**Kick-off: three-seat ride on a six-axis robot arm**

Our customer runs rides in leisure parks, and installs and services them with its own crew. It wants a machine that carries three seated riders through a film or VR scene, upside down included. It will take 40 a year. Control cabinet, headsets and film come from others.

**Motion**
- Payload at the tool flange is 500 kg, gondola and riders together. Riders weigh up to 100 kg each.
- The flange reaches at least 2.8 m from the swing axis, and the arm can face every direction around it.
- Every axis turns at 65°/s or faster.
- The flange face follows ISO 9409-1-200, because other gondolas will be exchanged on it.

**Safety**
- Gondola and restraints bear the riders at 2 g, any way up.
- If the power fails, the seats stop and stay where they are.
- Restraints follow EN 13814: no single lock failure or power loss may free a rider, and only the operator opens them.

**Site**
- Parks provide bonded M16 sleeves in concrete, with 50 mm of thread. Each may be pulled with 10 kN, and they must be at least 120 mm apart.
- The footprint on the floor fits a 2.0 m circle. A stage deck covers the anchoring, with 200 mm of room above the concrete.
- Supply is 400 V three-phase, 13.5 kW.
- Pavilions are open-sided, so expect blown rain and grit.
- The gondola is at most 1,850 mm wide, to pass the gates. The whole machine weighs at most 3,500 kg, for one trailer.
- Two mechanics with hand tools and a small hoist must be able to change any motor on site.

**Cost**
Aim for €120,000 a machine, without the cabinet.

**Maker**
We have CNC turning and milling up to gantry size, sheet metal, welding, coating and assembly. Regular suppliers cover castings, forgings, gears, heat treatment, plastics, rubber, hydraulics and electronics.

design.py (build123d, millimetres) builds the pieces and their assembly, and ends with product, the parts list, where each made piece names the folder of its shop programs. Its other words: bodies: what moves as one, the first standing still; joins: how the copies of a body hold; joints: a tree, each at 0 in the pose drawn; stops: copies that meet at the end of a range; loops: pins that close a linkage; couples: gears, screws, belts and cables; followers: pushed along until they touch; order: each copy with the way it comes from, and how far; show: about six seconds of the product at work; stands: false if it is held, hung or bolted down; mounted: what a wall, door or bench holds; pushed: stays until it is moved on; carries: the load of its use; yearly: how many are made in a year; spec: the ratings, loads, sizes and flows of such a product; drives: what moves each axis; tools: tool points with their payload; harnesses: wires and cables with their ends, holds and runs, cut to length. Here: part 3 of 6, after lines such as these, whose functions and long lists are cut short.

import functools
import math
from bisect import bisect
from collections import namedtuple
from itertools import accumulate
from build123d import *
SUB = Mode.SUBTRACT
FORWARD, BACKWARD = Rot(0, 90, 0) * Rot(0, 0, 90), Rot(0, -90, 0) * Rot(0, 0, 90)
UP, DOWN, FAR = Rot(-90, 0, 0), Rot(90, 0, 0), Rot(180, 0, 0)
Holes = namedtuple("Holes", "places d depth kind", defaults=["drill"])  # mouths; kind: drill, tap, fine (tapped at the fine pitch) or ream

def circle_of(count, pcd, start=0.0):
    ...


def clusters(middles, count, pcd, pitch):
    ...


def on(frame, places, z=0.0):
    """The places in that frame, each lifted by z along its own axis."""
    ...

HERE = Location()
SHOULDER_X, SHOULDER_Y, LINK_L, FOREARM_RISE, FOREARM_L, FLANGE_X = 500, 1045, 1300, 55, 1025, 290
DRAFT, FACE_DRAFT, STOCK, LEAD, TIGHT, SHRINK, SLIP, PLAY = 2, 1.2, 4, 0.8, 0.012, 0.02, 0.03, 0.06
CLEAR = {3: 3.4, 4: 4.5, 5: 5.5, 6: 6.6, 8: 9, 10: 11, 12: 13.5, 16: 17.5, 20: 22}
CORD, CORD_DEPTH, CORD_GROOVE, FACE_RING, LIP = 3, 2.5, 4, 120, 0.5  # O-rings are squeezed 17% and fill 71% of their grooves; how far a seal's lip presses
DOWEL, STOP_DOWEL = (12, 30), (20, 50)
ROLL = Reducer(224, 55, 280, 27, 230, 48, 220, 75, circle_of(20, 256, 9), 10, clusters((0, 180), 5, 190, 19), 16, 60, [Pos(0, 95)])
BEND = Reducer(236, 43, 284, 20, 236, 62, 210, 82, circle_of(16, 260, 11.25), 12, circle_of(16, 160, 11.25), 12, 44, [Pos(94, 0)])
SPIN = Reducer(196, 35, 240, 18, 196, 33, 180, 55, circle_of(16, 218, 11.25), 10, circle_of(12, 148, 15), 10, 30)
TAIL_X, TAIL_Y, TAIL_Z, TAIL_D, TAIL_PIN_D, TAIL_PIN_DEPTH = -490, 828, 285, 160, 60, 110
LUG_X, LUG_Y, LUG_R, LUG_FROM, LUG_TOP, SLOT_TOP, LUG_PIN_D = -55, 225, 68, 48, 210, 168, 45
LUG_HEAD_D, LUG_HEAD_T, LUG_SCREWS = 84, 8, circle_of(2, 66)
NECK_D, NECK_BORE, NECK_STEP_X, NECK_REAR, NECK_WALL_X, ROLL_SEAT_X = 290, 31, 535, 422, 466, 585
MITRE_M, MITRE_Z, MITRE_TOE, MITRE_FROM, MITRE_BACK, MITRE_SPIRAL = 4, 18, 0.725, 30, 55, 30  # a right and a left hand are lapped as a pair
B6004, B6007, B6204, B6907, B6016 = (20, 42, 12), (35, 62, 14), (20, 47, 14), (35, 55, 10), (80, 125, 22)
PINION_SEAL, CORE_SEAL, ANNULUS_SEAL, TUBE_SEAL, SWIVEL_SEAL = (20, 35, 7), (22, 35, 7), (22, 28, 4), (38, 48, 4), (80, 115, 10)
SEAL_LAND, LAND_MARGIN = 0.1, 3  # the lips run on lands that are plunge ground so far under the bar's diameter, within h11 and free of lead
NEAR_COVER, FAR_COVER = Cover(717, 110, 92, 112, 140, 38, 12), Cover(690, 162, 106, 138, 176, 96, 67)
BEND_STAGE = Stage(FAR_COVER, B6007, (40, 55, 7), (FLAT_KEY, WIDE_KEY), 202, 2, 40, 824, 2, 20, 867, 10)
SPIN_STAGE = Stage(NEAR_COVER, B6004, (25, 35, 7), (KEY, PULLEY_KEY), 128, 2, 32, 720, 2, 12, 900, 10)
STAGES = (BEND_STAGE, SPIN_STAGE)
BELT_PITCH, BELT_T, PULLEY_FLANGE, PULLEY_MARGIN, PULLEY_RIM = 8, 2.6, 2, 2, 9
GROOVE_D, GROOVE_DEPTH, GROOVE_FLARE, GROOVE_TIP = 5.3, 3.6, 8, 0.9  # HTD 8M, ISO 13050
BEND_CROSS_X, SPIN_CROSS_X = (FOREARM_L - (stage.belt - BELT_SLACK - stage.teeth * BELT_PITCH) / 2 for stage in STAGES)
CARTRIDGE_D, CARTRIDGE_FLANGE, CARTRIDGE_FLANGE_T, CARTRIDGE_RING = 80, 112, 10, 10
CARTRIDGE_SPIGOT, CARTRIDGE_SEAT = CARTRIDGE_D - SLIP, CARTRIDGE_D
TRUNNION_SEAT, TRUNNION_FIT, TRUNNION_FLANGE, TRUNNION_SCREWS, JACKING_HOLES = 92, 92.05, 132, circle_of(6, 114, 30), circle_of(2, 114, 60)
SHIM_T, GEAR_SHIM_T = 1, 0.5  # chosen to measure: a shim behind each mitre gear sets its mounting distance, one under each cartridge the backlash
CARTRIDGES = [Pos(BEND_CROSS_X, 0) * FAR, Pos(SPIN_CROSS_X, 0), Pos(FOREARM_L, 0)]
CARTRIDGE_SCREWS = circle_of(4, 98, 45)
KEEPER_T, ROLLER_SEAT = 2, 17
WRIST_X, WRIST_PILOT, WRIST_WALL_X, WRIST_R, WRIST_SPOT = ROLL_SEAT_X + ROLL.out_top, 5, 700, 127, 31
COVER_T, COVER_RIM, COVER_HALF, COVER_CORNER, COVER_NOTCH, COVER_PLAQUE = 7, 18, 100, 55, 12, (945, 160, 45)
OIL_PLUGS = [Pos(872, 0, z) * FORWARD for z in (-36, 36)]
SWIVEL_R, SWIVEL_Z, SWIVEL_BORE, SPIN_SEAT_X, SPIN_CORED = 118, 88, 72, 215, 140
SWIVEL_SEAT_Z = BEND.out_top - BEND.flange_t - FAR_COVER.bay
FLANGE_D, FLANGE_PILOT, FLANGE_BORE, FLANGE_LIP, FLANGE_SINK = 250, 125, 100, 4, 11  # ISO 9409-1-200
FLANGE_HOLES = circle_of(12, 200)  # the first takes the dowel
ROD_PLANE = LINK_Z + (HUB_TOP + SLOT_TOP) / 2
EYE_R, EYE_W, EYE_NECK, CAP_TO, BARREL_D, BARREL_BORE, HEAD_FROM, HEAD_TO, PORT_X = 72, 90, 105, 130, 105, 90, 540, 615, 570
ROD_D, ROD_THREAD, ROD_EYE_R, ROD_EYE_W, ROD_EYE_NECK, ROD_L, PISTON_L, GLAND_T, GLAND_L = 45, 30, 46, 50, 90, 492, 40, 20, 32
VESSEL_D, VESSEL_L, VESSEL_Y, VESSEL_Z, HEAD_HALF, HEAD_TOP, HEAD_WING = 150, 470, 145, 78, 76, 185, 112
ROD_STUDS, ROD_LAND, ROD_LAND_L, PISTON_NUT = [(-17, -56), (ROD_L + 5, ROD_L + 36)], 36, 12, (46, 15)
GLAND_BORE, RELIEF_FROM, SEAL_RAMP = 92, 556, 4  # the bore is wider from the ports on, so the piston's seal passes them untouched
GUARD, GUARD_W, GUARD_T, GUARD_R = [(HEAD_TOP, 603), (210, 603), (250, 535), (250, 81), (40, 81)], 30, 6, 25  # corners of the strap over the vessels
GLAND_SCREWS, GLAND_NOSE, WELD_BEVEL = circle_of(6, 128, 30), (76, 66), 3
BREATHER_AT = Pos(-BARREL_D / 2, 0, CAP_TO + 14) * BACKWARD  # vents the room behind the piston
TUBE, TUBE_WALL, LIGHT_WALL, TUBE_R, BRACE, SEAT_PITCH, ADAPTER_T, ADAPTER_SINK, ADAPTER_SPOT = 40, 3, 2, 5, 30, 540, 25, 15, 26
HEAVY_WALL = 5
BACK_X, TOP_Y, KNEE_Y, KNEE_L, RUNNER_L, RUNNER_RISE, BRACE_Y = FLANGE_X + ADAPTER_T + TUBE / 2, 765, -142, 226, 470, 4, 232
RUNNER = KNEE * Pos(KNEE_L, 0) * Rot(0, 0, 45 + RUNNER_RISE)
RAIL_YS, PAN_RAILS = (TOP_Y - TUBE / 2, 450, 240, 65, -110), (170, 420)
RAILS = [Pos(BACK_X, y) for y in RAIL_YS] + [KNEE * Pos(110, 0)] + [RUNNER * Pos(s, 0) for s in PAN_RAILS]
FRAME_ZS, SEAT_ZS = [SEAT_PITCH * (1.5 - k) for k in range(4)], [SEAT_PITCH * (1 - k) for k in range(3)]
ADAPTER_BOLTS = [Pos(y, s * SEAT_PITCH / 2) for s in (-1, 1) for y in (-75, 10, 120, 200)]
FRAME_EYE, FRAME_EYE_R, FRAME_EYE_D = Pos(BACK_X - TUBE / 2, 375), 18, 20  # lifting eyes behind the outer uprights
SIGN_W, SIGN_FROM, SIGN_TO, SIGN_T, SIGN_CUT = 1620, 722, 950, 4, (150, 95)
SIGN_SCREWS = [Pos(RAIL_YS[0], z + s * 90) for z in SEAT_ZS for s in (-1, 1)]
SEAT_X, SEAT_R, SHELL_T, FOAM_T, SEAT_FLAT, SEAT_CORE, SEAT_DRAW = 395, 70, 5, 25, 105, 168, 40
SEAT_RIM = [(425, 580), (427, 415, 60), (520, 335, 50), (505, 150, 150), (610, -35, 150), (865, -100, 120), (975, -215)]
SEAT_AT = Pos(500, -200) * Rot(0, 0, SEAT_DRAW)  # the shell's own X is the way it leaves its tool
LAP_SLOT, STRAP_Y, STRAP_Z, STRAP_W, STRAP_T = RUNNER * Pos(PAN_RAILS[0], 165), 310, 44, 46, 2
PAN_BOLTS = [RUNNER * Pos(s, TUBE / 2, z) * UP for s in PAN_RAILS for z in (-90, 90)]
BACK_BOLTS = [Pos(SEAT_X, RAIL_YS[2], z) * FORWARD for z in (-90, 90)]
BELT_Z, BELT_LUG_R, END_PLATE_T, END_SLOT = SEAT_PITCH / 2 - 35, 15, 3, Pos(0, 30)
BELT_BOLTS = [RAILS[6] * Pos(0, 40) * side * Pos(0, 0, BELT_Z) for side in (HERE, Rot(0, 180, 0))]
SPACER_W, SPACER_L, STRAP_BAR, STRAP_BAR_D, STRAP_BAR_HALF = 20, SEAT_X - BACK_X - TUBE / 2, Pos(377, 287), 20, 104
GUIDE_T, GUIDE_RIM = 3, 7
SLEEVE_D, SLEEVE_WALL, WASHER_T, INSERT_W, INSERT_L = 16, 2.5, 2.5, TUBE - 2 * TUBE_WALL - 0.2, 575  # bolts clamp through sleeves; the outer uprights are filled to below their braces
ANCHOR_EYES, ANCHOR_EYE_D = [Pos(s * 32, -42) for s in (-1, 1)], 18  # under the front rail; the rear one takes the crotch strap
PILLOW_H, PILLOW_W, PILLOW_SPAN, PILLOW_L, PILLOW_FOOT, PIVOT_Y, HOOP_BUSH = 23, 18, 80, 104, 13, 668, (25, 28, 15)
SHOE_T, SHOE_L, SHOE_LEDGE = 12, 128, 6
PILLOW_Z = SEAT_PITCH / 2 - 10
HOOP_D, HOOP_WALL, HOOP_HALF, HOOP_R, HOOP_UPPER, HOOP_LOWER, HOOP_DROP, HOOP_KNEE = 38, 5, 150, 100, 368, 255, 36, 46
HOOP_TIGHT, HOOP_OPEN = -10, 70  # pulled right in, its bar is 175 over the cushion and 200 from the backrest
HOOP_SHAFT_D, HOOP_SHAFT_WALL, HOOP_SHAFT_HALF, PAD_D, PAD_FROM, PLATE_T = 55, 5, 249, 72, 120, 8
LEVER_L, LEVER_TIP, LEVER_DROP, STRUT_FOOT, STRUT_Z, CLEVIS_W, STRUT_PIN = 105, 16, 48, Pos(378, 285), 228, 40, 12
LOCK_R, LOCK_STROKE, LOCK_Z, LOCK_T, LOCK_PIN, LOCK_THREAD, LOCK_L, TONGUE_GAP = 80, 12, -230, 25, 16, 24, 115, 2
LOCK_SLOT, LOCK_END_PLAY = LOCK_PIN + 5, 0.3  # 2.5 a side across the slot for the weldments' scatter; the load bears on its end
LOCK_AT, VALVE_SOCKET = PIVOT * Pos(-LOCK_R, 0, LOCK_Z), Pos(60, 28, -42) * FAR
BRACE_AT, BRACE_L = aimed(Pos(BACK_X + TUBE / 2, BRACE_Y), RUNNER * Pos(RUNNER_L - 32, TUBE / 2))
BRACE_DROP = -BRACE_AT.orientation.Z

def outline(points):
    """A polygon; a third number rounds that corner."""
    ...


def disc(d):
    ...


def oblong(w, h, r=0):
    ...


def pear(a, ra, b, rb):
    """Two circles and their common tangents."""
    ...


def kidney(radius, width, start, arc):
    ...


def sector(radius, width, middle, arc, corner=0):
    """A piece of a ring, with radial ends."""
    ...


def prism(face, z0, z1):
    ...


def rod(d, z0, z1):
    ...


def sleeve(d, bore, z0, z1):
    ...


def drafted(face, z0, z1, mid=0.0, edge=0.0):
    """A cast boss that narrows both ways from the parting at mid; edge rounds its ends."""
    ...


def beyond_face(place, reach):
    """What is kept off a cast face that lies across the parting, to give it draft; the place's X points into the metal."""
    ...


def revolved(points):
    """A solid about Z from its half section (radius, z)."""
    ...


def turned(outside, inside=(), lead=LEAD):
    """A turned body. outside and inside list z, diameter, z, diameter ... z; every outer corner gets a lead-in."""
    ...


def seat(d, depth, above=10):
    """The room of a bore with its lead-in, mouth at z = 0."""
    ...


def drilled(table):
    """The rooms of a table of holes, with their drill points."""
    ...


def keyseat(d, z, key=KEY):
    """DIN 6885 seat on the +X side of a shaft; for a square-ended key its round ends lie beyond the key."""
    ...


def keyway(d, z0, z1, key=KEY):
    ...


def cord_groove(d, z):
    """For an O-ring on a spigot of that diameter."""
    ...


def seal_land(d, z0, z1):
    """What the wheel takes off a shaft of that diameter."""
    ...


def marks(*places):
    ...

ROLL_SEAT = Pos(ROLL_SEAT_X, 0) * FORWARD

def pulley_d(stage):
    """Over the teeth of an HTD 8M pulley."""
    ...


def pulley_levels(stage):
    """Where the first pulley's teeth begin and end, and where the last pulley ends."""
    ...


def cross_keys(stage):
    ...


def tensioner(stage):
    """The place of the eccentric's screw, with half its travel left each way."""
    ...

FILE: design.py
def cartridge_holes(stage):
    return [Holes(on(HERE, CARTRIDGE_SCREWS, stage.cover.bay + CARTRIDGE_FLANGE_T), CLEAR[6], CARTRIDGE_FLANGE_T + 1)]


def cartridge_bore(stage):
    (_, outside, width), (shaft, seal_d, seal_w) = stage.bearing, stage.seal
    return MITRE_BACK, outside - TIGHT, MITRE_BACK + width, seal_d, MITRE_BACK + width + seal_w + 2, shaft + 5, stage.top - width, outside - TIGHT, stage.top


def make_cartridge(stage=SPIN_STAGE):
    bay = stage.cover.bay
    with BuildPart() as part:
        add(turned((MITRE_BACK, CARTRIDGE_SPIGOT, bay + SHIM_T, CARTRIDGE_FLANGE, bay + CARTRIDGE_FLANGE_T, CARTRIDGE_D - 2, stage.top), cartridge_bore(stage)))
        add([cord_groove(CARTRIDGE_D, bay - CARTRIDGE_RING), *drilled(cartridge_holes(stage))], mode=SUB)
    return part.part


def make_bend_cartridge():
    return make_cartridge(BEND_STAGE)


TRUNNION_HOLES = [Holes(on(HERE, places, NEAR_COVER.bay + CARTRIDGE_FLANGE_T), *size) for places, *size in ((TRUNNION_SCREWS, CLEAR[8], CARTRIDGE_FLANGE_T), (JACKING_HOLES, 8, CARTRIDGE_FLANGE_T + 3, "tap"))]


def make_swivel_cartridge():
    bay = NEAR_COVER.bay
    with BuildPart() as part:
        add(turned((MITRE_BACK, B6016[0] + TIGHT, SWIVEL_Z, TRUNNION_FIT, bay + SHIM_T, TRUNNION_FLANGE, bay + CARTRIDGE_FLANGE_T, CARTRIDGE_D - 2, SPIN_STAGE.top), cartridge_bore(SPIN_STAGE)))
        add(drilled(TRUNNION_HOLES), mode=SUB)
    return part.part


def make_cartridge_shim(outside=CARTRIDGE_FLANGE, seat_d=CARTRIDGE_SEAT, screws=CARTRIDGE_SCREWS, m=6):
    with BuildPart() as part:
        extrude(disc(outside), SHIM_T)
        Hole(seat_d / 2 + 0.5)
        with Locations(*screws):
            Hole(CLEAR[m] / 2)
    return part.part


def make_swivel_shim():
    return make_cartridge_shim(TRUNNION_FLANGE, TRUNNION_SEAT, TRUNNION_SCREWS, 8)


def cross_end(stage):
    return pulley_levels(stage)[2] - 0.5


def cross_holes(stage):
    return [Holes([Pos(0, 0, cross_end(stage))], 6, 12, "tap")]


def cross_shaft_blank(stage):
    journal, _, width = stage.bearing
    return turned((MITRE_FROM, journal + TIGHT, MITRE_BACK + width, stage.seal[0], stage.top - width, journal + TIGHT, cross_end(stage)))


def cross_land(stage):
    (d, _, width), shoulder = stage.seal, MITRE_BACK + stage.bearing[2]
    return d, shoulder, shoulder + 2 + width + LAND_MARGIN


def make_cross_shaft(stage=SPIN_STAGE):
    with BuildPart() as part:
        add(cross_shaft_blank(stage))
        add(seal_land(*cross_land(stage)), mode=SUB)
        add([keyseat(stage.bearing[0], z, key) for z, key in cross_keys(stage)] + drilled(cross_holes(stage)), mode=SUB)
    return part.part


def make_bend_cross_shaft():
    return make_cross_shaft(BEND_STAGE)


def pulley_blank(stage):
    (start, end, _), journal, d = pulley_levels(stage), stage.bearing[0], pulley_d(stage)
    return turned((stage.top, journal + 12, start - PULLEY_FLANGE, d + PULLEY_RIM, start, d, end), (stage.top, journal, end))


def pulley_groove(stage):
    """The gap on +X: a round floor, flared flanks, and the radii of the teeth's tips."""
    tips, r = pulley_d(stage) / 2, GROOVE_D / 2
    floor = tips - GROOVE_DEPTH + r
    with BuildSketch() as sketch:
        add(pear((floor, 0), r, (floor + 6, 0), r + 6 * math.sin(math.radians(GROOVE_FLARE))))
        add(sector(tips + 6, 12, 0, 355 / stage.teeth))
        fillet([v for v in sketch.vertices() if abs(math.hypot(v.X, v.Y) - tips) < 0.01 and abs(v.Y) < r + 0.5], GROOVE_TIP)
    return sketch.face()


def puller_holes(stage):
    return [Holes(on(HERE, circle_of(2, stage.bearing[0] + 30, 90), pulley_levels(stage)[1]), 6, stage.width + PULLEY_MARGIN + PULLEY_FLANGE + 2, "tap")]


def make_pulley(stage=SPIN_STAGE):  # HTD 8M; a light fit on its key, drawn off by two screws to change the belt behind it
    start, end, _ = pulley_levels(stage)
    groove = prism(pulley_groove(stage), start, end)
    with BuildPart() as part:
        add(pulley_blank(stage))
        with PolarLocations(0, stage.teeth):
            add(groove, mode=SUB)
        add([keyway(stage.bearing[0], stage.top, end, stage.keys[1]), *drilled(puller_holes(stage))], mode=SUB)
    return part.part


def make_bend_pulley():
    return make_pulley(BEND_STAGE)


def make_pulley_keeper(stage=SPIN_STAGE):  # holds the pulley on its shaft and the belt on the pulley
    with BuildPart() as part:
        extrude(disc(pulley_d(stage) + PULLEY_RIM), KEEPER_T)
        Hole(CLEAR[6] / 2)
    return part.part


def make_bend_pulley_keeper():
    return make_pulley_keeper(BEND_STAGE)


# ---------------------------------------------------------------- wrist

BEND_SEAT = Pos(FOREARM_L, 0, -FAR_COVER.bay - BEND.flange_t)
BEND_INPUT_FROM = FAR_COVER.bay + BEND.flange_t - cross_end(BEND_STAGE)
NOSE_SEAT = Pos(SPIN_CROSS_X + MITRE_BACK, 0) * BACKWARD
SIDES = ((FAR, BEND_STAGE), (HERE, SPIN_STAGE))


def cover_outline(cover, less=0.0):
    rear, radius, *_ = cover
    corner = COVER_HALF - COVER_CORNER
    with BuildSketch() as sketch:
        for y in (-corner, corner):
            add(pear((rear + COVER_CORNER, y), COVER_CORNER - less, (FOREARM_L, 0), radius - less))
        with Locations((rear + less + 50, 0)):
            Rectangle(100, 2 * corner)
    return sketch.face()


def cover_screws(cover):
    rear, radius, *_ = cover
    inset = COVER_RIM / 2
    first, last = Vector(rear + COVER_CORNER + 10, COVER_HALF - inset + (radius - COVER_HALF) / 20), Vector(FOREARM_L, radius - inset)
    upper = [first + (last - first) * (k / 3) for k in range(4)] + [Vector(FOREARM_L, 0) + Vector(radius - inset, 0).rotate(Axis.Z, 30), Vector(rear + inset, 42)]
    return [Pos(p.X, s * p.Y) * Rot(0, 0, s * out) for p, out in zip(upper, (90, 90, 90, 90, 30, 180)) for s in (1, -1)]


WRIST_FIXINGS = [Holes(OIL_PLUGS, 10, 32, "fine")]
WRIST_HOLES = [Holes([at * FAR for at in on(ROLL_SEAT, ROLL.out_holes, ROLL.out_top)], CLEAR[ROLL.out_m], WRIST_WALL_X - WRIST_X + 1),
               Holes([at * FAR for at in on(ROLL_SEAT, ROLL.dowels, ROLL.out_top)], DOWEL[0], DOWEL[1] / 2 + 1, "ream"),
               Holes([at for side, stage in SIDES for at in on(side, cover_screws(stage.cover), stage.cover.cheek)], 6, 15, "tap"),
               Holes([at for place, stage in zip(CARTRIDGES, STAGES) for at in on(place, CARTRIDGE_SCREWS, stage.cover.bay)], 6, 12, "tap"),
               Holes(on(CARTRIDGES[2], TRUNNION_SCREWS, NEAR_COVER.bay), 8, NEAR_COVER.bay - NEAR_COVER.fork + 3, "tap"),
               *(Holes(on(side, [tensioner(stage)], stage.cover.bay), stage.m, 24, "tap") for side, stage in SIDES),
               Holes([at * FAR for at in on(BEND_SEAT, BEND.case_holes, BEND.flange_t)], BEND.case_m, FAR_COVER.bay - FAR_COVER.fork + 4, "tap"),
               marks(Pos(WRIST_X + 4, 124) * UP, Pos(FOREARM_L, WRIST_R - 3.5, NEAR_COVER.fork + 7) * UP)]


@functools.cache
def wrist_body():
    near, far = NEAR_COVER, FAR_COVER
    with BuildSketch() as side:
        add(outline([(686, -WRIST_R, 70), (FOREARM_L, -WRIST_R), (FOREARM_L, WRIST_R), (686, WRIST_R, 70)]))
        with Locations((FOREARM_L, 0)):
            Circle(WRIST_R)
    with BuildPart() as part:
        add(drafted(side.face(), 4 - far.cheek, near.cheek - 4, edge=30))
        add([drafted(cover_outline(near, -6), 0, near.cheek + STOCK), drafted(cover_outline(far, -3), -far.cheek - STOCK, 2 - far.fork, 2 - far.fork)])
        add(FORWARD * revolved([(0, WRIST_X - 15), (124, WRIST_X - 15), (124, 715), (100, 760), (0, 760)]))
        add(beyond_face(Pos(WRIST_X - WRIST_PILOT - 5, 0), 140), mode=SUB)
        for at, cover in ((HERE, near), (FAR, far)):
            add(at * drafted(cover_outline(cover, COVER_RIM + 3), cover.bay + 3, cover.cheek + STOCK, cover.cheek + STOCK), mode=SUB)
    return part.solid()


def wrist_prints():
    return [Pos(1005, 0) * drafted(oblong(470, 380, 30), -FAR_COVER.fork, NEAR_COVER.fork), FORWARD * revolved([(0, 590), (46, 594), (46, 720), (0, 720)]),
            *(at * revolved([(0, 60), (CARTRIDGE_D / 2 - 3, 60), (CARTRIDGE_D / 2 - 7, stage.cover.cheek + 20), (0, stage.cover.cheek + 20)]) for at, stage in zip(CARTRIDGES, STAGES))]


@functools.cache
def wrist_cores():
    gap, *mouths = wrist_prints()
    nose = OIL_PLUGS[0].position.X
    with BuildPart() as fork:
        add(gap)
        add(prism(outline([(WRIST_WALL_X + 3, -106, 40), (800, -112), (800, 112), (WRIST_WALL_X + 3, 106, 40)]), -FAR_COVER.fork, NEAR_COVER.fork))
        add(prism(outline([(690, -58), (nose, -58, 40), (nose, 58, 40), (690, 58)]), -120, 120), mode=SUB)  # the gear case
    with BuildPart() as chamber:
        add(prism(outline([(705, -44, 10), (NOSE_SEAT.position.X - 1, -44, 18), (NOSE_SEAT.position.X - 1, 44, 18), (705, 44, 10)]), -80, 80))
        add(mouths)
    return [fork.solid(), chamber.solid()]


def make_wrist_body():
    with BuildPart() as part:
        add(wrist_body())
        add(wrist_cores(), mode=SUB)
        for at, (cover, *_) in SIDES:
            add(at * Pos(930, 0) * prism(oblong(560, 360), cover.cheek, 200), mode=SUB)
            add(at * prism(cover_outline(cover, COVER_RIM), cover.bay, 200), mode=SUB)
        add([at * Pos(0, 0, cover.bay) * seat(d, cover.bay - 76) for at, (cover, *_), d in zip(CARTRIDGES, (*STAGES, SPIN_STAGE), (CARTRIDGE_SEAT, CARTRIDGE_SEAT, TRUNNION_SEAT))], mode=SUB)
        add(BEND_SEAT * Pos(0, 0, BEND.flange_t) * FAR * seat(BEND.body_d, FAR_COVER.bay - FAR_COVER.fork + 4), mode=SUB)
        add(FORWARD * rod(270, 630, WRIST_X - WRIST_PILOT), mode=SUB)
        add(Pos(WRIST_X - WRIST_PILOT, 0) * BACKWARD * seat(ROLL.out_d, WRIST_PILOT), mode=SUB)
        add([at * rod(WRIST_SPOT, 0, 120) for at in on(ROLL_SEAT, ROLL.out_holes, WRIST_WALL_X - ROLL_SEAT_X)], mode=SUB)
        for room in (rod(56, 0, 5), seat(*B6004[1:], above=1), rod(36, -B6004[2] - 2, 0)):
            add(NOSE_SEAT * room, mode=SUB)
        add(drilled(WRIST_FIXINGS + WRIST_HOLES), mode=SUB)
    return part.part


def cover_hollow(cover):
    return drafted(cover_outline(cover, COVER_RIM + 1), -3, cover.height - COVER_T, -3, edge=12)


def cover_casting(cover):
    with BuildPart() as part:
        add(drafted(cover_outline(cover), -3, cover.height, -3))
        fillet(part.edges().group_by(Axis.Z)[-1], 22)
        add(cover_hollow(cover), mode=SUB)
        x, *plaque = COVER_PLAQUE
        add(Pos(x, 0, cover.height) * drafted(oblong(*plaque, 4), -2, 0), mode=SUB)
    return part.solid()


def make_near_wrist_cover(cover=NEAR_COVER):
    with BuildPart() as part:
        add(cover_casting(cover))
        split(bisect_by=Plane.XY)
        with Locations(*cover_screws(cover)):
            add(prism(pear((0, 0), COVER_NOTCH / 2, (20, 0), COVER_NOTCH / 2), cover.seat, cover.height), mode=SUB)
            Hole(CLEAR[6] / 2)
    return part.part


def make_far_wrist_cover():
    return make_near_wrist_cover(FAR_COVER)


SPIN_SEAT = Pos(SPIN_SEAT_X, 0) * FORWARD
SWIVEL_PLUGS = [Pos(-SWIVEL_R, 0, z) * BACKWARD for z in (-20, 20)]
SWIVEL_FIXINGS = [Holes(SWIVEL_PLUGS, 10, 42, "fine")]
SWIVEL_HOLES = [Holes(on(FAR, BEND.out_holes, -SWIVEL_SEAT_Z), BEND.out_m, 23, "tap"), Holes(on(FAR, BEND.dowels, -SWIVEL_SEAT_Z), DOWEL[0], DOWEL[1] / 2 + 1, "ream"),
                Holes(on(SPIN_SEAT, SPIN.case_holes), 10, 20, "tap"), marks(Pos(0, SWIVEL_R - 2.5, SWIVEL_Z - 8) * UP, Pos(SPIN_SEAT_X - 8, SPIN.flange_d / 2) * UP)]
SUPPORT_SEAT = (B6016[1] - SHRINK, B6016[2] + 0.3)  # M7; the bend reducer alone locates the swivel along its axis
SWIVEL_SEAL_Z = SWIVEL_Z - B6016[2] - SWIVEL_SEAL[2] - 0.5


@functools.cache
def swivel_body():
    with BuildPart() as part:
        add(FORWARD * revolved([(0, 0), (SWIVEL_R - 5, 0), (SWIVEL_R - 3, SPIN_SEAT_X), (0, SPIN_SEAT_X)]))
        add(rod(600, -SWIVEL_Z, SWIVEL_Z), mode=Mode.INTERSECT)
        add(FORWARD * revolved([(0, 156), (SWIVEL_Z - 2, 156), (SPIN.flange_d / 2, 192), (SPIN.flange_d / 2, SPIN_SEAT_X + 10), (0, SPIN_SEAT_X + 10)]))  # collar, clear of the fork
        add(beyond_face(Pos(SPIN_SEAT_X + 5, 0) * Rot(0, 0, 180), 130), mode=SUB)
        add(drafted(disc(2 * SWIVEL_R), -SWIVEL_Z, SWIVEL_Z))
    return part.solid()


def swivel_prints():
    floor = SPIN_SEAT_X - SPIN.spigot_l - 2 + STOCK
    return [revolved([(0, -140), (48, -140), (52, -56), (SWIVEL_BORE / 2, -56), (SWIVEL_BORE / 2, -35), (56, 40), (52, 140), (0, 140)]),
            FORWARD * revolved([(0, 110), (62, 110), (SPIN_CORED / 2, floor), (SPIN.spigot_d / 2 - STOCK, floor), (SPIN.spigot_d / 2 - STOCK, 275), (0, 281)])]


@functools.cache
def swivel_core():
    with BuildPart() as part:
        add(prism(pear((0, 0), 84, (110, 0), 50), -38, 50))
        fillet(part.edges().filter_by(Plane.XY), 8)
        add(FORWARD * rod(84, 20, 120))
        add(swivel_prints())
    return part.solid()


def make_swivel_housing():
    with BuildPart() as part:
        add(swivel_body())
        add(swivel_core(), mode=SUB)
        add(Pos(0, 0, SWIVEL_Z) * seat(*SUPPORT_SEAT), mode=SUB)
        add(rod(SWIVEL_SEAL[1], SWIVEL_SEAL_Z, SWIVEL_Z), mode=SUB)
        add(FAR * Pos(0, 0, SWIVEL_Z) * seat(BEND.out_d, SWIVEL_Z + SWIVEL_SEAT_Z), mode=SUB)
        add(SPIN_SEAT * rod(260, 0, 20), mode=SUB)
        add(SPIN_SEAT * seat(SPIN.spigot_d, SPIN.spigot_l + 2), mode=SUB)
        add(drilled(SWIVEL_FIXINGS + SWIVEL_HOLES), mode=SUB)
    return part.part


FLANGE_T = FLANGE_X - SPIN_SEAT_X - SPIN.out_top
TOOL_HOLES = [Holes(on(HERE, FLANGE_HOLES[1:], FLANGE_T), 12, FLANGE_T + FLANGE_LIP + 4, "tap"), Holes(on(HERE, FLANGE_HOLES[:1], FLANGE_T), 12, FLANGE_T + FLANGE_LIP + 2, "ream"),
              marks(Pos(FLANGE_D / 2, 0, 4) * FORWARD)]


def flange_blank():
    return turned((-FLANGE_LIP, FLANGE_D, FLANGE_T), (-FLANGE_LIP, SPIN.out_d, 0, FLANGE_BORE, FLANGE_T - 8, FLANGE_PILOT, FLANGE_T))


def make_tool_flange():
    with BuildPart() as part:
        add(flange_blank())
        with Locations(*on(HERE, SPIN.out_holes, FLANGE_T)):
            CounterBoreHole(CLEAR[10] / 2, 9, FLANGE_SINK)
        add(drilled(TOOL_HOLES), mode=SUB)
    return part.part


def make_centring_ring():
    with BuildPart() as part:
        add(turned((-7.8, FLANGE_PILOT - PLAY, 7.8), (-7.8, FLANGE_BORE, 7.8)))
    return part.part


# ---------------------------------------------------------------- counterbalance

def eye_outline(radius, neck, half):
    with BuildSketch() as sketch:
        Circle(radius)
        Rectangle(neck, 2 * half, align=(Align.MIN, Align.CENTER))
        fillet(sketch.vertices().filter_by_position(Axis.X, 1, neck - 1), 16)
    return sketch.face()


def make_cylinder_eye():
    with BuildPart() as part:
        extrude(eye_outline(EYE_R, EYE_NECK, 40), EYE_W / 2, both=True)
        add([side * Pos(0, 0, EYE_W / 2) * seat(TAIL_PIN_D + 10, EYE_W / 2) for side in (HERE, FAR)], mode=SUB)
    return part.part


def make_cylinder_base():
    with BuildPart() as part:
        add(turned((EYE_NECK, 134, CAP_TO, BARREL_BORE - 0.2, CAP_TO + 8)))
    return part.part


BARREL_PORTS = [Holes([Pos(0, 0, PORT_X) * Rot(0, 0, a) * Pos(BARREL_D / 2, 0) * FORWARD for a in (0, 90)], 10, 12), Holes([BREATHER_AT], 6, 10, "tap")]
BARREL_MOUTH = [(GLAND_BORE / 2 + 1, HEAD_TO), (GLAND_BORE / 2, HEAD_TO - SEAL_RAMP), (GLAND_BORE / 2, RELIEF_FROM + SEAL_RAMP), (BARREL_BORE / 2 - 1, RELIEF_FROM - SEAL_RAMP)]


def make_cylinder_barrel():
    with BuildPart() as part:
        add(rod(BARREL_D, CAP_TO, HEAD_TO))
        add(rod(BARREL_BORE, CAP_TO, HEAD_TO), mode=SUB)
        add(revolved([(0, HEAD_TO), *BARREL_MOUTH, (0, RELIEF_FROM - SEAL_RAMP)]), mode=SUB)
        add(drilled(BARREL_PORTS), mode=SUB)
    return part.part

VESSELS = [Pos(VESSEL_Y, s * VESSEL_Z, HEAD_FROM) * FAR for s in (1, -1)]
GAUGE_AT, VALVE_AT, HEAD_PLUG = Pos(0, HEAD_HALF, PORT_X) * UP, Pos(VESSEL_Y, HEAD_WING, PORT_X) * UP, Pos(HEAD_TOP, 0, PORT_X) * FORWARD
RELIEF_AT = Pos(VESSEL_Y, -HEAD_WING, PORT_X) * DOWN  # in line with the fill coupling, toward the column
SWITCH_AT, SWITCH_L = Pos(78, 0, HEAD_FROM) * FAR, 62  # between barrel and vessels
HEAD_HOLES = [Holes(VESSELS, 30, 18, "tap"), Holes([HEAD_PLUG], 10, HEAD_TOP - 45), Holes([VALVE_AT, RELIEF_AT], 14, HEAD_WING + 1), Holes([HEAD_PLUG, VALVE_AT, RELIEF_AT, GAUGE_AT, SWITCH_AT], 16, 14, "fine"),
              Holes([GAUGE_AT], 6, HEAD_HALF - BARREL_BORE / 2), Holes([SWITCH_AT], 6, PORT_X - HEAD_FROM), Holes(on(HERE, GLAND_SCREWS, HEAD_TO), 10, 22, "tap")]


def head_outline():
    half = [(-HEAD_HALF, HEAD_HALF, 40), (75, HEAD_HALF, 20), (105, HEAD_WING, 12), (HEAD_TOP, HEAD_WING, 20)]
    return outline(half + [(x, -y, r) for x, y, r in half[::-1]])


def make_cylinder_head():
    with BuildPart() as part:
        add(prism(head_outline(), HEAD_FROM, HEAD_TO))
        add(Pos(0, 0, HEAD_TO) * rod(BARREL_D + 0.2, HEAD_FROM - HEAD_TO, 0), mode=SUB)
        add(Pos(0, 0, HEAD_TO - WELD_BEVEL) * Solid.make_cone(BARREL_D / 2 + 0.1, BARREL_D / 2 + 0.1 + WELD_BEVEL, WELD_BEVEL), mode=SUB)
        for holes in HEAD_HOLES:
            add(drilled([holes]), mode=SUB)
    return part.part


def make_vessel_guard():
    with BuildPart() as part:
        with BuildLine(Plane.XZ):
            FilletPolyline(*GUARD, radius=GUARD_R)
        with BuildSketch(Plane.YZ.offset(GUARD[0][0])), Locations((0, GUARD[0][1])):
            Rectangle(GUARD_W, GUARD_T)
        sweep()
    return part.part


GLAND_HOLES = [Holes(on(HERE, GLAND_SCREWS, GLAND_T), CLEAR[10], GLAND_T + 1)]
SEAL_W, SEAL_H, SEAL_GROOVE, GLAND_SEAL_Z = 6, 4, 7.5, -17  # a seal fills 84% of its groove
# Closed grooves in the gland, each diameter, start and width: ISO 5597 for the seal, ISO 10766 for the guide rings, ISO 6195 for the wiper
ROD_SEAL, GUIDE_RINGS, WIPER = (ROD_D + 10, -26, 11), [(ROD_D + 5, z, 15) for z in (-8, 34)], (ROD_D + 8, 56, 5)
ROD_GROOVES, ROD_RAMP = [ROD_SEAL, *GUIDE_RINGS, WIPER], (2, 7.5)  # the gland goes on from the piston's end, up a ramp of 15 degrees


def seal_groove(bore, z):
    return sleeve(bore + 1, bore - 2 * SEAL_H, z - SEAL_GROOVE / 2, z + SEAL_GROOVE / 2)


def gland_blank():
    return turned((-GLAND_L, GLAND_BORE - PLAY, 0, 2 * HEAD_HALF, GLAND_T, *GLAND_NOSE), (-GLAND_L, ROD_D + 0.5, GLAND_NOSE[1])).cut(seal_groove(GLAND_BORE, GLAND_SEAL_Z))


def make_gland():
    with BuildPart() as part:
        add(gland_blank())
        add([*(rod(d, z, z + width) for d, z, width in ROD_GROOVES), *drilled(GLAND_HOLES)], mode=SUB)
    return part.part


def make_piston():  # its plain bore seals on the rod's O-ring, and a nut locks its thread
    with BuildPart() as part:
        add(turned((0, BARREL_BORE - 0.1, PISTON_L), (0, ROD_THREAD, PISTON_L - ROD_LAND_L, ROD_LAND, PISTON_L)))
        add(seal_groove(BARREL_BORE, PISTON_L / 2), mode=SUB)
    return part.part


# The rod is held by two flats while its eye is drawn up to 650 N m, oiled and on bare faces: the shoulder stays shut, and keeps
# the friction of the eye's bush from bending the thread
ROD_FLAT_AF, ROD_FLAT_L = 38, 14
ROD_FLATS = [Pos(0, 0, ROD_L - ROD_FLAT_L / 2) * side * Pos(0, 0, ROD_FLAT_AF / 2) for side in (UP, DOWN)]


def piston_rod_blank():
    (root, start), (neck, end) = ROD_STUDS
    return turned((start, ROD_THREAD, root, ROD_THREAD - 3, 0.5 - ROD_LAND_L, ROD_LAND - SLIP, 0, ROD_D, ROD_L, ROD_THREAD - 3, neck, ROD_THREAD, end))


def make_piston_rod():
    with BuildPart() as part:
        add(piston_rod_blank())
        add([cord_groove(ROD_LAND, -ROD_LAND_L / 2), *(at * prism(oblong(ROD_D, ROD_FLAT_L), 0, ROD_D - ROD_FLAT_AF) for at in ROD_FLATS)], mode=SUB)
        drop, length = ROD_RAMP
        add(revolved([(ROD_D / 2 - drop, 0), (ROD_D / 2 + drop, 0), (ROD_D / 2 + drop, 2 * length)]), mode=SUB)
    return part.part


ROD_EYE_SET = Pos(ROD_EYE_NECK - 20, 0)  # locks the thread
ROD_EYE_HOLES = [Holes([Pos(ROD_EYE_NECK, 0) * FORWARD], ROD_THREAD, 40, "tap"), Holes(on(HERE, [ROD_EYE_SET], ROD_EYE_W / 2), 6, 13, "tap")]


def make_rod_eye():
    with BuildPart() as part:
        extrude(eye_outline(ROD_EYE_R, ROD_EYE_NECK, 25), ROD_EYE_W / 2, both=True)
        add([side * Pos(0, 0, ROD_EYE_W / 2) * seat(LUG_PIN_D + 10, ROD_EYE_W / 2) for side in (HERE, FAR)], mode=SUB)
        add(drilled(ROD_EYE_HOLES), mode=SUB)
    return part.part


TAIL_COLLAR = ROD_PLANE - EYE_W / 2 - TAIL_Z - 0.25
TAIL_PIN_TOP, TAIL_PIN_FIT = TAIL_COLLAR + EYE_W + 0.5, TAIL_PIN_D + 0.04  # H7/r6
TAIL_PIN_HOLES = [Holes([Pos(0, 0, TAIL_PIN_TOP)], 12, 24, "tap")]


def tail_pin_blank():
    return turned((2 - TAIL_PIN_DEPTH, TAIL_PIN_FIT, 0, 84, TAIL_COLLAR, TAIL_PIN_D - PLAY, TAIL_PIN_TOP))


def make_tail_pin():
    with BuildPart() as part:
        add(tail_pin_blank())
        add(drilled(TAIL_PIN_HOLES), mode=SUB)
    return part.part


def make_tail_cap():
    with BuildPart() as part:
        extrude(disc(2 * EYE_R - 20), PLATE_T)
        Hole(CLEAR[12] / 2)
    return part.part


LUG_PIN_HOLES = [Holes(on(HERE, LUG_SCREWS, LUG_HEAD_T), CLEAR[6], LUG_HEAD_T + 1), Holes([Pos(0, 0, LUG_HEAD_T + 6)], 12, 20, "tap")]  # the last takes a puller


def lug_pin_blank():
    return turned((70 - LUG_TOP, LUG_PIN_D - PLAY, 0, LUG_HEAD_D, LUG_HEAD_T, 24, LUG_HEAD_T + 6))


def make_lug_pin():
    with BuildPart() as part:
        add(lug_pin_blank())
        add(drilled(LUG_PIN_HOLES), mode=SUB)
    return part.part


# ---------------------------------------------------------------- gondola

def box_tube(length, start=0.0, end=0.0, size=TUBE, wall=TUBE_WALL):
    """Square tube along X, or bar if it has no wall; a mitre moves an end by its tangent times Y."""
    a, b = (math.tan(math.radians(m)) * size for m in (start, end))
    with BuildPart() as part:
        with BuildSketch(Plane.YZ.offset(-size)):
            RectangleRounded(size, size, TUBE_R)
            if wall:
                add(oblong(size - 2 * wall, size - 2 * wall, TUBE_R - wall), mode=SUB)
        extrude(amount=length + 2 * size)
        add(prism(outline([(-a, -size), (length - b, -size), (length + b, size), (a, size)]), -size, size), mode=Mode.INTERSECT)
    return part.solid()


UPRIGHT_AT = Pos(BACK_X, TOP_Y) * Rot(0, 0, -90)
UPRIGHT_CUT, KNEE_CUT = (TOP_Y - KNEE_Y, 0, -22.5), (KNEE_L, 22.5, -(45 + RUNNER_RISE) / 2)
RUNNER_CUT, BRACE_CUT, RAIL_CUT = (RUNNER_L, (45 + RUNNER_RISE) / 2, 0), (BRACE_L, -BRACE_DROP, 90 - BRACE_DROP - RUNNER_RISE, BRACE, LIGHT_WALL), (SEAT_PITCH - TUBE, 0, 0)
INNER_UPRIGHT_CUT, LIGHT_RAIL_CUT = (*UPRIGHT_CUT, TUBE, 0), (*RAIL_CUT, TUBE, LIGHT_WALL)
INNER_KNEE_CUT, INNER_RUNNER_CUT = (*KNEE_CUT, TUBE, 0), (*RUNNER_CUT, TUBE, HEAVY_WALL)
INNER_UPRIGHT_HOLES = [Holes([Pos(TOP_Y - at.position.X, -TUBE / 2) * DOWN for at in ADAPTER_BOLTS[:4]], 12, 26, "tap")]
SEAT_RAIL_HOLES = [Holes([Pos(RAIL_CUT[0] / 2 + at.position.Z, TUBE / 2) * UP for at in BACK_BOLTS], SLEEVE_D + 0.2, TUBE + 1)]


def tube_piece(cut, holes=()):
    with BuildPart() as part:
        add(box_tube(*cut))
        if holes:
            add(drilled(holes), mode=SUB)
    return part.part


def make_outer_upright():
    return tube_piece(UPRIGHT_CUT)


def make_inner_upright():  # solid
    return tube_piece(INNER_UPRIGHT_CUT, INNER_UPRIGHT_HOLES)


def make_knee_tube():
    return tube_piece(KNEE_CUT)


def make_runner():
    return tube_piece(RUNNER_CUT)


def make_inner_knee():  # solid
    return tube_piece(INNER_KNEE_CUT)


def make_inner_runner():
    return tube_piece(INNER_RUNNER_CUT)


def make_brace():
    return tube_piece(BRACE_CUT)


def make_rail():
    return tube_piece(LIGHT_RAIL_CUT)


def make_seat_rail():
    return tube_piece(RAIL_CUT, SEAT_RAIL_HOLES)


def make_frame_eye():
    with BuildPart() as part:
        with BuildSketch():
            with Locations((-FRAME_EYE_R, 0)):
                Circle(FRAME_EYE_R)
                Rectangle(FRAME_EYE_R, 2 * FRAME_EYE_R, align=(Align.MIN, Align.CENTER))
                Circle(FRAME_EYE_D / 2, mode=SUB)
        extrude(amount=PLATE_T)
    return part.part


def make_belt_lug():
    rise = (RAILS[6].inverse() * BELT_BOLTS[0]).position.Y - TUBE / 2
    with BuildPart() as part:
        with BuildSketch():
            Circle(BELT_LUG_R)
            Rectangle(2 * BELT_LUG_R, rise, align=(Align.CENTER, Align.MAX))
            Circle(CLEAR[10] / 2, mode=SUB)
        extrude(amount=PLATE_T)
    return part.part


def make_rail_sleeve():
    with BuildPart() as part:
        extrude(disc(SLEEVE_D), -TUBE)
        Hole(SLEEVE_D / 2 - SLEEVE_WALL)
    return part.part


def make_belt_anchor():
    rear, front = (at.position for at in ANCHOR_EYES)
    with BuildPart() as part:
        with BuildSketch():
            add(pear(rear, ANCHOR_EYE_D, front, ANCHOR_EYE_D))
            with Locations((0, -TUBE / 2)):
                Rectangle(TUBE - 2 * TUBE_R, 10, align=(Align.CENTER, Align.MAX))
            with Locations(*ANCHOR_EYES):
                Circle(ANCHOR_EYE_D / 2, mode=SUB)
        extrude(amount=PLATE_T)
    return part.part


def make_upright_insert():
    with BuildPart() as part:
        extrude(Plane.YZ * oblong(INSERT_W, INSERT_W, TUBE_R - TUBE_WALL), INSERT_L)
    return part.part


ADAPTER_HOLES = [Holes(on(HERE, ADAPTER_BOLTS, ADAPTER_T), CLEAR[12], ADAPTER_T + 1)]
ADAPTER_FLANGE_HOLES = [Holes(on(HERE, FLANGE_HOLES[1:], ADAPTER_T - ADAPTER_SINK), CLEAR[12], ADAPTER_T), Holes(on(HERE, FLANGE_HOLES[:1], ADAPTER_T), 12, ADAPTER_T + 2, "ream")]


def adapter_outline():
    half = SEAT_PITCH / 2 + TUBE / 2
    edge = [(-135, 90, 60), (-100, half, 15), (225, half, 15), (160, 90, 60)]
    return outline(edge + [(x, -y, r) for x, y, r in edge[::-1]])


def make_adapter_plate():  # ISO 9409-1-200 face
    with BuildPart() as part:
        extrude(adapter_outline(), ADAPTER_T)
        add(FAR * seat(FLANGE_PILOT, 8), mode=SUB)
        add([at * rod(ADAPTER_SPOT, ADAPTER_T - ADAPTER_SINK, ADAPTER_T) for at in FLANGE_HOLES[1:]], mode=SUB)
        add(drilled(ADAPTER_HOLES + ADAPTER_FLANGE_HOLES), mode=SUB)
    return part.part


def make_sign():
    half = [(SIGN_FROM, SIGN_W / 2, 3), (SIGN_TO - SIGN_CUT[1], SIGN_W / 2, 3), (SIGN_TO, SIGN_W / 2 - SIGN_CUT[0], 3)]
    with BuildPart() as part:
        extrude(outline(half + [(x, -y, r) for x, y, r in half[::-1]]), SIGN_T)
        extrude([Pos(PIVOT_Y, z) * oblong(SHOE_L + 10, TUBE + 10, 3) for z in FRAME_ZS], SIGN_T, mode=SUB)  # room for the pillow shoes
        with Locations(*SIGN_SCREWS):
            Hole(CLEAR[10] / 2)
    return part.part


TO_SEAT = SEAT_AT.inverse()
SEAT_ENDS = (-325, 640)  # front lip and head, across the draw
STRAP_SLOTS = [Pos((TO_SEAT * Pos(SEAT_X + 15, STRAP_Y, s * STRAP_Z)).position) * FORWARD for s in (-1, 1)]
CROTCH = RAILS[7] * Pos(ANCHOR_EYES[0].position.X, 0)
CROTCH_SLOT = Pos((TO_SEAT * CROTCH * Pos(0, (TUBE + SHELL_T + FOAM_T) / 2)).position) * FORWARD


@functools.cache
def bucket(radius):
    """The seat's hollow: a faceted heart, grown by that radius."""
    grown = SEAT_R + SHELL_T
    pan = [tuple((RUNNER * Pos(s, TUBE / 2 + grown)).position)[:2] for s in (105, 900)]
    spine = outline([(SEAT_X + grown, 1000), (SEAT_X + grown, 60), (SEAT_X + grown + 36, -110), *pan])
    with BuildPart() as heart:
        add(prism(spine, 0, SEAT_FLAT))
        extrude(Pos(0, 0, SEAT_FLAT) * spine, 100, taper=20)
        split(bisect_by=Plane(SEAT_AT * Pos(330, 0, SEAT_CORE) * Rot(0, -4, 0)), keep=Keep.BOTTOM)
        mirror(about=Plane.XY)
        offset(amount=radius)
    return TO_SEAT * heart.solid()


def seat_trim(more=0):
    """The side view of what is kept, in the shell's own frame."""
    rim = [(*tuple((TO_SEAT * Pos(p[0], p[1])).position)[:2], *p[2:]) for p in SEAT_RIM]
    front, head = SEAT_ENDS
    return outline([(rim[0][0], head), *rim[1:-1], (rim[-1][0], front), (-80, front - more), (-80, head + more)])


def lap_slot(more=0):
    return TO_SEAT * LAP_SLOT * oblong(84 + 2 * more, 34 + 2 * more, 14 + more)


def strap_slot(more=0):
    return oblong(40 + 2 * more, STRAP_W + 10 + 2 * more, 10 + more)


def strap_slots():
    return [at * prism(strap_slot(), -70, 70) for at in (*STRAP_SLOTS, CROTCH_SLOT)]


SHELL_HOLES = [Holes(on(TO_SEAT, PAN_BOLTS + BACK_BOLTS, SHELL_T), CLEAR[10], SHELL_T + 2)]


def make_seat_shell():
    with BuildPart() as part:
        add(bucket(SEAT_R + SHELL_T))
        add(prism(seat_trim(), -300, 300), mode=Mode.INTERSECT)
        add(bucket(SEAT_R), mode=SUB)
        add([prism(lap_slot(), -300, 300), *strap_slots(), *drilled(SHELL_HOLES)], mode=SUB)
    return part.part


def make_seat_cushion():
    with BuildPart() as part:
        add(bucket(SEAT_R))
        add(prism(seat_trim(), -300, 300), mode=Mode.INTERSECT)
        add(bucket(SEAT_R - FOAM_T), mode=SUB)
        add([prism(lap_slot(), -300, 300), *strap_slots()], mode=SUB)
    return part.part


def slot_guide(slot, within):
    """A liner through the shell and a little way into the cushion, with a rim on the shell's outside; slot gives the opening, grown by so much."""
    outside = bucket(SEAT_R + SHELL_T + GUIDE_T)
    with BuildPart() as part:
        add((slot(GUIDE_RIM) & outside) & within)
        add((slot(GUIDE_RIM + 1) & bucket(SEAT_R + SHELL_T)).cut(slot(-0.2)), mode=SUB)
        add([bucket(SEAT_R - GUIDE_RIM), slot(-GUIDE_T)], mode=SUB)
    return part.part


def make_strap_guide():  # its mouths are rounded by tumbling
    return slot_guide(lambda more: STRAP_SLOTS[1] * prism(strap_slot(more), -70, 70), rod(2000, 0, 300))


def make_near_lap_guide(side=HERE):
    return slot_guide(lambda more: prism(lap_slot(more), -300, 300), side * rod(2000, 0, 300))


def make_far_lap_guide():
    return make_near_lap_guide(FAR)


SPACER_HOLES = [Holes([Pos(SEAT_X, RAIL_YS[2], SPACER_W / 2) * FORWARD], CLEAR[10], SPACER_L + 1), Holes([STRAP_BAR * Pos(0, 0.25, SPACER_W)], STRAP_BAR_D + 0.5, SPACER_W + 1)]


def spacer_outline():
    rear, low, top = SEAT_X - SPACER_L, RAIL_YS[2] - TUBE / 2, STRAP_BAR.position.Y + STRAP_BAR_D
    return outline([(rear, low), (SEAT_X, low), (SEAT_X, top, 8), (rear, top, 16)])


def make_seat_spacer():
    with BuildPart() as part:
        add(prism(spacer_outline(), 0, SPACER_W))
        add(drilled(SPACER_HOLES), mode=SUB)
    return part.part


def make_strap_bar():
    with BuildPart() as part:
        extrude(disc(STRAP_BAR_D), STRAP_BAR_HALF, both=True)
        Hole(STRAP_BAR_D / 2 - TUBE_WALL)
    return part.part


def hoop_side(start):
    """One leg's centre line from start, as seen from the side."""
    with BuildLine() as leg:
        upper = Line((start, 0), (HOOP_UPPER, 0))
        knee = JernArc(upper @ 1, upper % 1, HOOP_R, -HOOP_KNEE)
        Line(knee @ 1, knee @ 1 + (knee % 1) * HOOP_LOWER)
    return leg.wire()


def hoop_bar(d, start):
    leg = hoop_side(start)
    end, way, across = leg @ 1, leg % 1, Vector(0, 0, 1)
    corners = [end + way * HOOP_R + across * s * (HOOP_HALF - HOOP_R) for s in (1, -1)]
    bends = [Edge.make_tangent_arc(end + across * s * HOOP_HALF, way, corner) for s, corner in zip((1, -1), corners)]
    path = Wire([*(Pos(0, 0, HOOP_HALF) * leg).edges(), bends[0], Edge.make_line(*corners), bends[1], *(Pos(0, 0, -HOOP_HALF) * leg).edges()])
    return Solid.sweep(Pos(start, 0, HOOP_HALF) * FORWARD * disc(d), path)


HOOP_FROM = -HOOP_SHAFT_D / 2 - 4


def make_hoop():
    with BuildPart() as part:
        add(hoop_bar(HOOP_D, HOOP_FROM))
        add(hoop_bar(HOOP_D - 2 * HOOP_WALL, HOOP_FROM - 1), mode=SUB)
    return part.part


def pad_bar():
    with BuildPart() as part:
        add(hoop_bar(PAD_D, PAD_FROM))
        fillet(part.edges().filter_by(GeomType.CIRCLE).group_by(Axis.X)[0], 22)
    return part.solid()


def make_hoop_pad():
    with BuildPart() as part:
        add(pad_bar())
        add(hoop_bar(HOOP_D, HOOP_FROM), mode=SUB)
    return part.part


HOOP_SOCKETS, HOOP_SOCKET_D = [Pos(HOOP_SHAFT_D / 2, 0, s * HOOP_HALF) * FORWARD for s in (-1, 1)], HOOP_D + 0.2


def make_hoop_shaft():
    with BuildPart() as part:
        add(sleeve(HOOP_SHAFT_D, HOOP_SHAFT_D - 2 * HOOP_SHAFT_WALL, -HOOP_SHAFT_HALF, HOOP_SHAFT_HALF))
        add([at * rod(HOOP_SOCKET_D, -HOOP_SHAFT_D - 1, 1) for at in HOOP_SOCKETS], mode=SUB)
    return part.part


def make_hoop_journal():
    shoulder = PILLOW_Z - PILLOW_W / 2 - 0.5
    with BuildPart() as part:
        add(turned((HOOP_SHAFT_HALF - 20, HOOP_SHAFT_D - 2 * HOOP_SHAFT_WALL - 0.2, shoulder, HOOP_BUSH[0] - 0.1, shoulder + PILLOW_W)))
    return part.part


PILLOW_HOLES = [Holes([Pos(0, 0, PILLOW_W / 2)], HOOP_BUSH[1], PILLOW_W + 2, "ream"), Holes([Pos(-PILLOW_H, s * PILLOW_SPAN / 2) * BACKWARD for s in (-1, 1)], CLEAR[8], PILLOW_FOOT + 1)]
SHOE_HOLES = [Holes([Pos(s * PILLOW_SPAN / 2, t * (SEAT_PITCH / 2 - PILLOW_Z), SHOE_T) for s in (-1, 1) for t in (-1, 1)], 8, SHOE_T + 3, "tap")]


def make_pillow_shoe():
    with BuildPart() as part:
        extrude(oblong(SHOE_L, TUBE), SHOE_T + SHOE_LEDGE)
        add([prism(oblong(PILLOW_L, TUBE), SHOE_T, SHOE_T + SHOE_LEDGE), *drilled(SHOE_HOLES)], mode=SUB)
    return part.part


def pillow_outline(stock=0):
    with BuildSketch() as sketch:
        Circle(PILLOW_H - 1)
        with Locations((PILLOW_FOOT / 2 - PILLOW_H, 0)):
            Rectangle(PILLOW_FOOT, PILLOW_L - SLIP + 2 * stock)
    return sketch.face()


def make_pillow_block():
    with BuildPart() as part:
        extrude(pillow_outline(), PILLOW_W / 2, both=True)
        add(drilled(PILLOW_HOLES), mode=SUB)
    return part.part


LEVER_HOLES = [Holes([Pos(LEVER_L, 0, PLATE_T)], STRUT_PIN + 0.2, PLATE_T + 1)]
LUG_HOLES = [Holes([STRUT_FOOT * Pos(0, 0, PLATE_T)], STRUT_PIN + 0.2, PLATE_T + 1)]
LOCK_HOLES = [Holes([Pos(0, 0, LOCK_T)], LOCK_THREAD, LOCK_T + 5, "fine")]


def lever_outline(length, tip):
    return pear((0, 0), HOOP_SHAFT_D / 2 + 10, (length, 0), tip).make_holes([disc(HOOP_SHAFT_D + 0.4).wire()])


def make_hoop_lever():
    with BuildPart() as part:
        add(prism(lever_outline(LEVER_L, LEVER_TIP), 0, PLATE_T))
        add(drilled(LEVER_HOLES), mode=SUB)
    return part.part


def make_lock_tongue():  # its slot lets the shut hoop be pulled tighter
    with BuildPart() as part:
        with BuildSketch():
            Circle(HOOP_SHAFT_D / 2 + 10)
            add(sector(LOCK_R - 13, 72, 180 - HOOP_TIGHT / 2, 40 - HOOP_TIGHT, 5))
            shut = math.degrees(((LOCK_SLOT - LOCK_PIN) / 2 - LOCK_END_PLAY) / LOCK_R)
            add(kidney(LOCK_R, LOCK_SLOT, 180 + shut, -HOOP_TIGHT - shut), mode=SUB)
            Circle(HOOP_SHAFT_D / 2 + 0.2, mode=SUB)
        extrude(amount=PLATE_T)
    return part.part


def lug_outline():
    x, y, foot = BACK_X + TUBE / 2, RAIL_YS[2], STRUT_FOOT.position
    return outline([(x, y - 14), (foot.X + 16, y + 10, 10), (foot.X + 16, foot.Y + 16, 14), (x, foot.Y + 16, 10)])


def make_strut_lug():
    with BuildPart() as part:
        extrude(lug_outline(), PLATE_T)
        add(drilled(LUG_HOLES), mode=SUB)
    return part.part


def lock_block_outline():
    """About the plunger; it fits under the top rail and behind it."""
    x, y, _ = (LOCK_AT.inverse() * RAILS[0] * Pos(-TUBE / 2, -TUBE / 2)).position
    return outline([(-22, -22, 12), (22, -22, 12), (x + TUBE - TUBE_R, y), (x, y), (x, y + TUBE - TUBE_R), (x - 14, y + TUBE - TUBE_R), (-22, 22, 12)])


def make_lock_block():
    with BuildPart() as part:
        extrude(lock_block_outline(), LOCK_T)
        add(drilled(LOCK_HOLES), mode=SUB)
    return part.part


# ---------------------------------------------------------------- bought parts

def hexagon(across, z0, z1):
    return prism(outline([tuple((Rot(0, 0, 60 * k) * Pos(across / math.sqrt(3), 0)).position)[:2] for k in range(6)]), z0, z1)


@functools.cache
def make_screw(m, length):  # ISO 4762
    head = {3: 5.5, 4: 7, 5: 8.5, 6: 10, 8: 13, 10: 16}.get(m, 1.5 * m)
    with BuildPart() as part:
        add([rod(head, 0, m), rod(m, -length, 0)])
        add(hexagon(0.83 * m, 0.45 * m, m), mode=SUB)
    return part.part


@functools.cache
def make_button_screw(m, length):  # ISO 7380
    with BuildPart() as part:
        add(revolved([(0, -length), (m / 2, -length), (m / 2, 0), (0.875 * m, 0), (0.875 * m, 0.1 * m), (0.7 * m, 0.35 * m), (0.4 * m, 0.55 * m), (0, 0.55 * m)]))
        add(hexagon(0.6 * m, 0.2 * m, m), mode=SUB)
    return part.part


def make_hexagon_screw(m, length):  # ISO 4017
    across, high = {10: (16, 6.4), 20: (30, 12.5)}[m]
    with BuildPart() as part:
        add([hexagon(across, 0, high), rod(m, -length, 0)])
    return part.part


def make_lock_nut(m):  # ISO 7040
    across, high, total = {10: (16, 8.4, 11.4)}[m]
    with BuildPart() as part:
        add([hexagon(across, 0, high), rod(across - 1, high, total)])
        Hole(m / 2)
    return part.part


def make_set_screw():  # ISO 4029
    with BuildPart() as part:
        add(turned((0, 6, 8)))
        add(hexagon(3, 4.5, 8), mode=SUB)
    return part.part


def make_breather():
    with BuildPart() as part:
        add([rod(6, -6, 0), hexagon(10, 0, 6)])
    return part.part


def make_oil_plug(m):  # DIN 906
    with BuildPart() as part:
        add(rod(m, -10, 0))
        add(hexagon(m / 2, -5, 0), mode=SUB)
    return part.part


def make_shoulder_screw():  # ISO 7379
    with BuildPart() as part:
        add([rod(10, -CLEVIS_W - 16, -CLEVIS_W), rod(STRUT_PIN - SLIP, -CLEVIS_W, 0), rod(18, 0, 9)])
        add(hexagon(6, 4, 9), mode=SUB)
    return part.part


def make_ring(bore, outside, width, edge=0.0):
    with BuildPart() as part:
        extrude(disc(outside), width)
        Hole(bore / 2)
        if edge:
            chamfer(part.edges().filter_by(GeomType.CIRCLE), edge)
    return part.part


def ball_row(size, play=0.0):  # the balls are drawn as one ring
    bore, outside, width = size
    return sleeve(outside - 2, bore + 0.24 * (outside - bore) - play, width / 3 - play, 2 * width / 3 + play)


def make_inner_ring(size):
    bore, outside, width = size
    with BuildPart() as part:
        add(make_ring(bore, bore + 0.32 * (outside - bore), width, 0.6))
        add(ball_row(size, PLAY), mode=SUB)
    return part.part


def make_outer_ring(size):
    bore, outside, width = size
    with BuildPart() as part:
        add(make_ring(outside - 0.32 * (outside - bore), outside, width, 0.6))
        add([sleeve(outside - 1, bore + 0.32 * (outside - bore) + PLAY, 0.8, width - 0.8), ball_row(size)])
    return part.part


def make_circlip(clip):  # DIN 472, as it sits in its groove
    r, taper = clip.groove_d / 2, clip.back / 4
    with BuildPart() as part:
        with BuildSketch():
            Circle(r)
            with Locations((taper, 0)):
                Circle(r - clip.back + taper, mode=SUB)
            add(sector(r - clip.lug / 2, clip.lug, 0, 80))
            add(sector(r, 3 * clip.lug, 0, 44), mode=SUB)
            with Locations(*clusters([0], 2, 2 * r - clip.lug - 1, 62)):
                Circle(1.25, mode=SUB)
        extrude(amount=clip.t)
    return part.part


def make_bearing_shim(clip):
    return make_ring(clip.shim_bore, clip.bore - 0.2, SHIM_T)


def make_o_ring(bore):
    with BuildPart() as part:
        Torus((bore + CORD) / 2, CORD / 2)
    return part.part
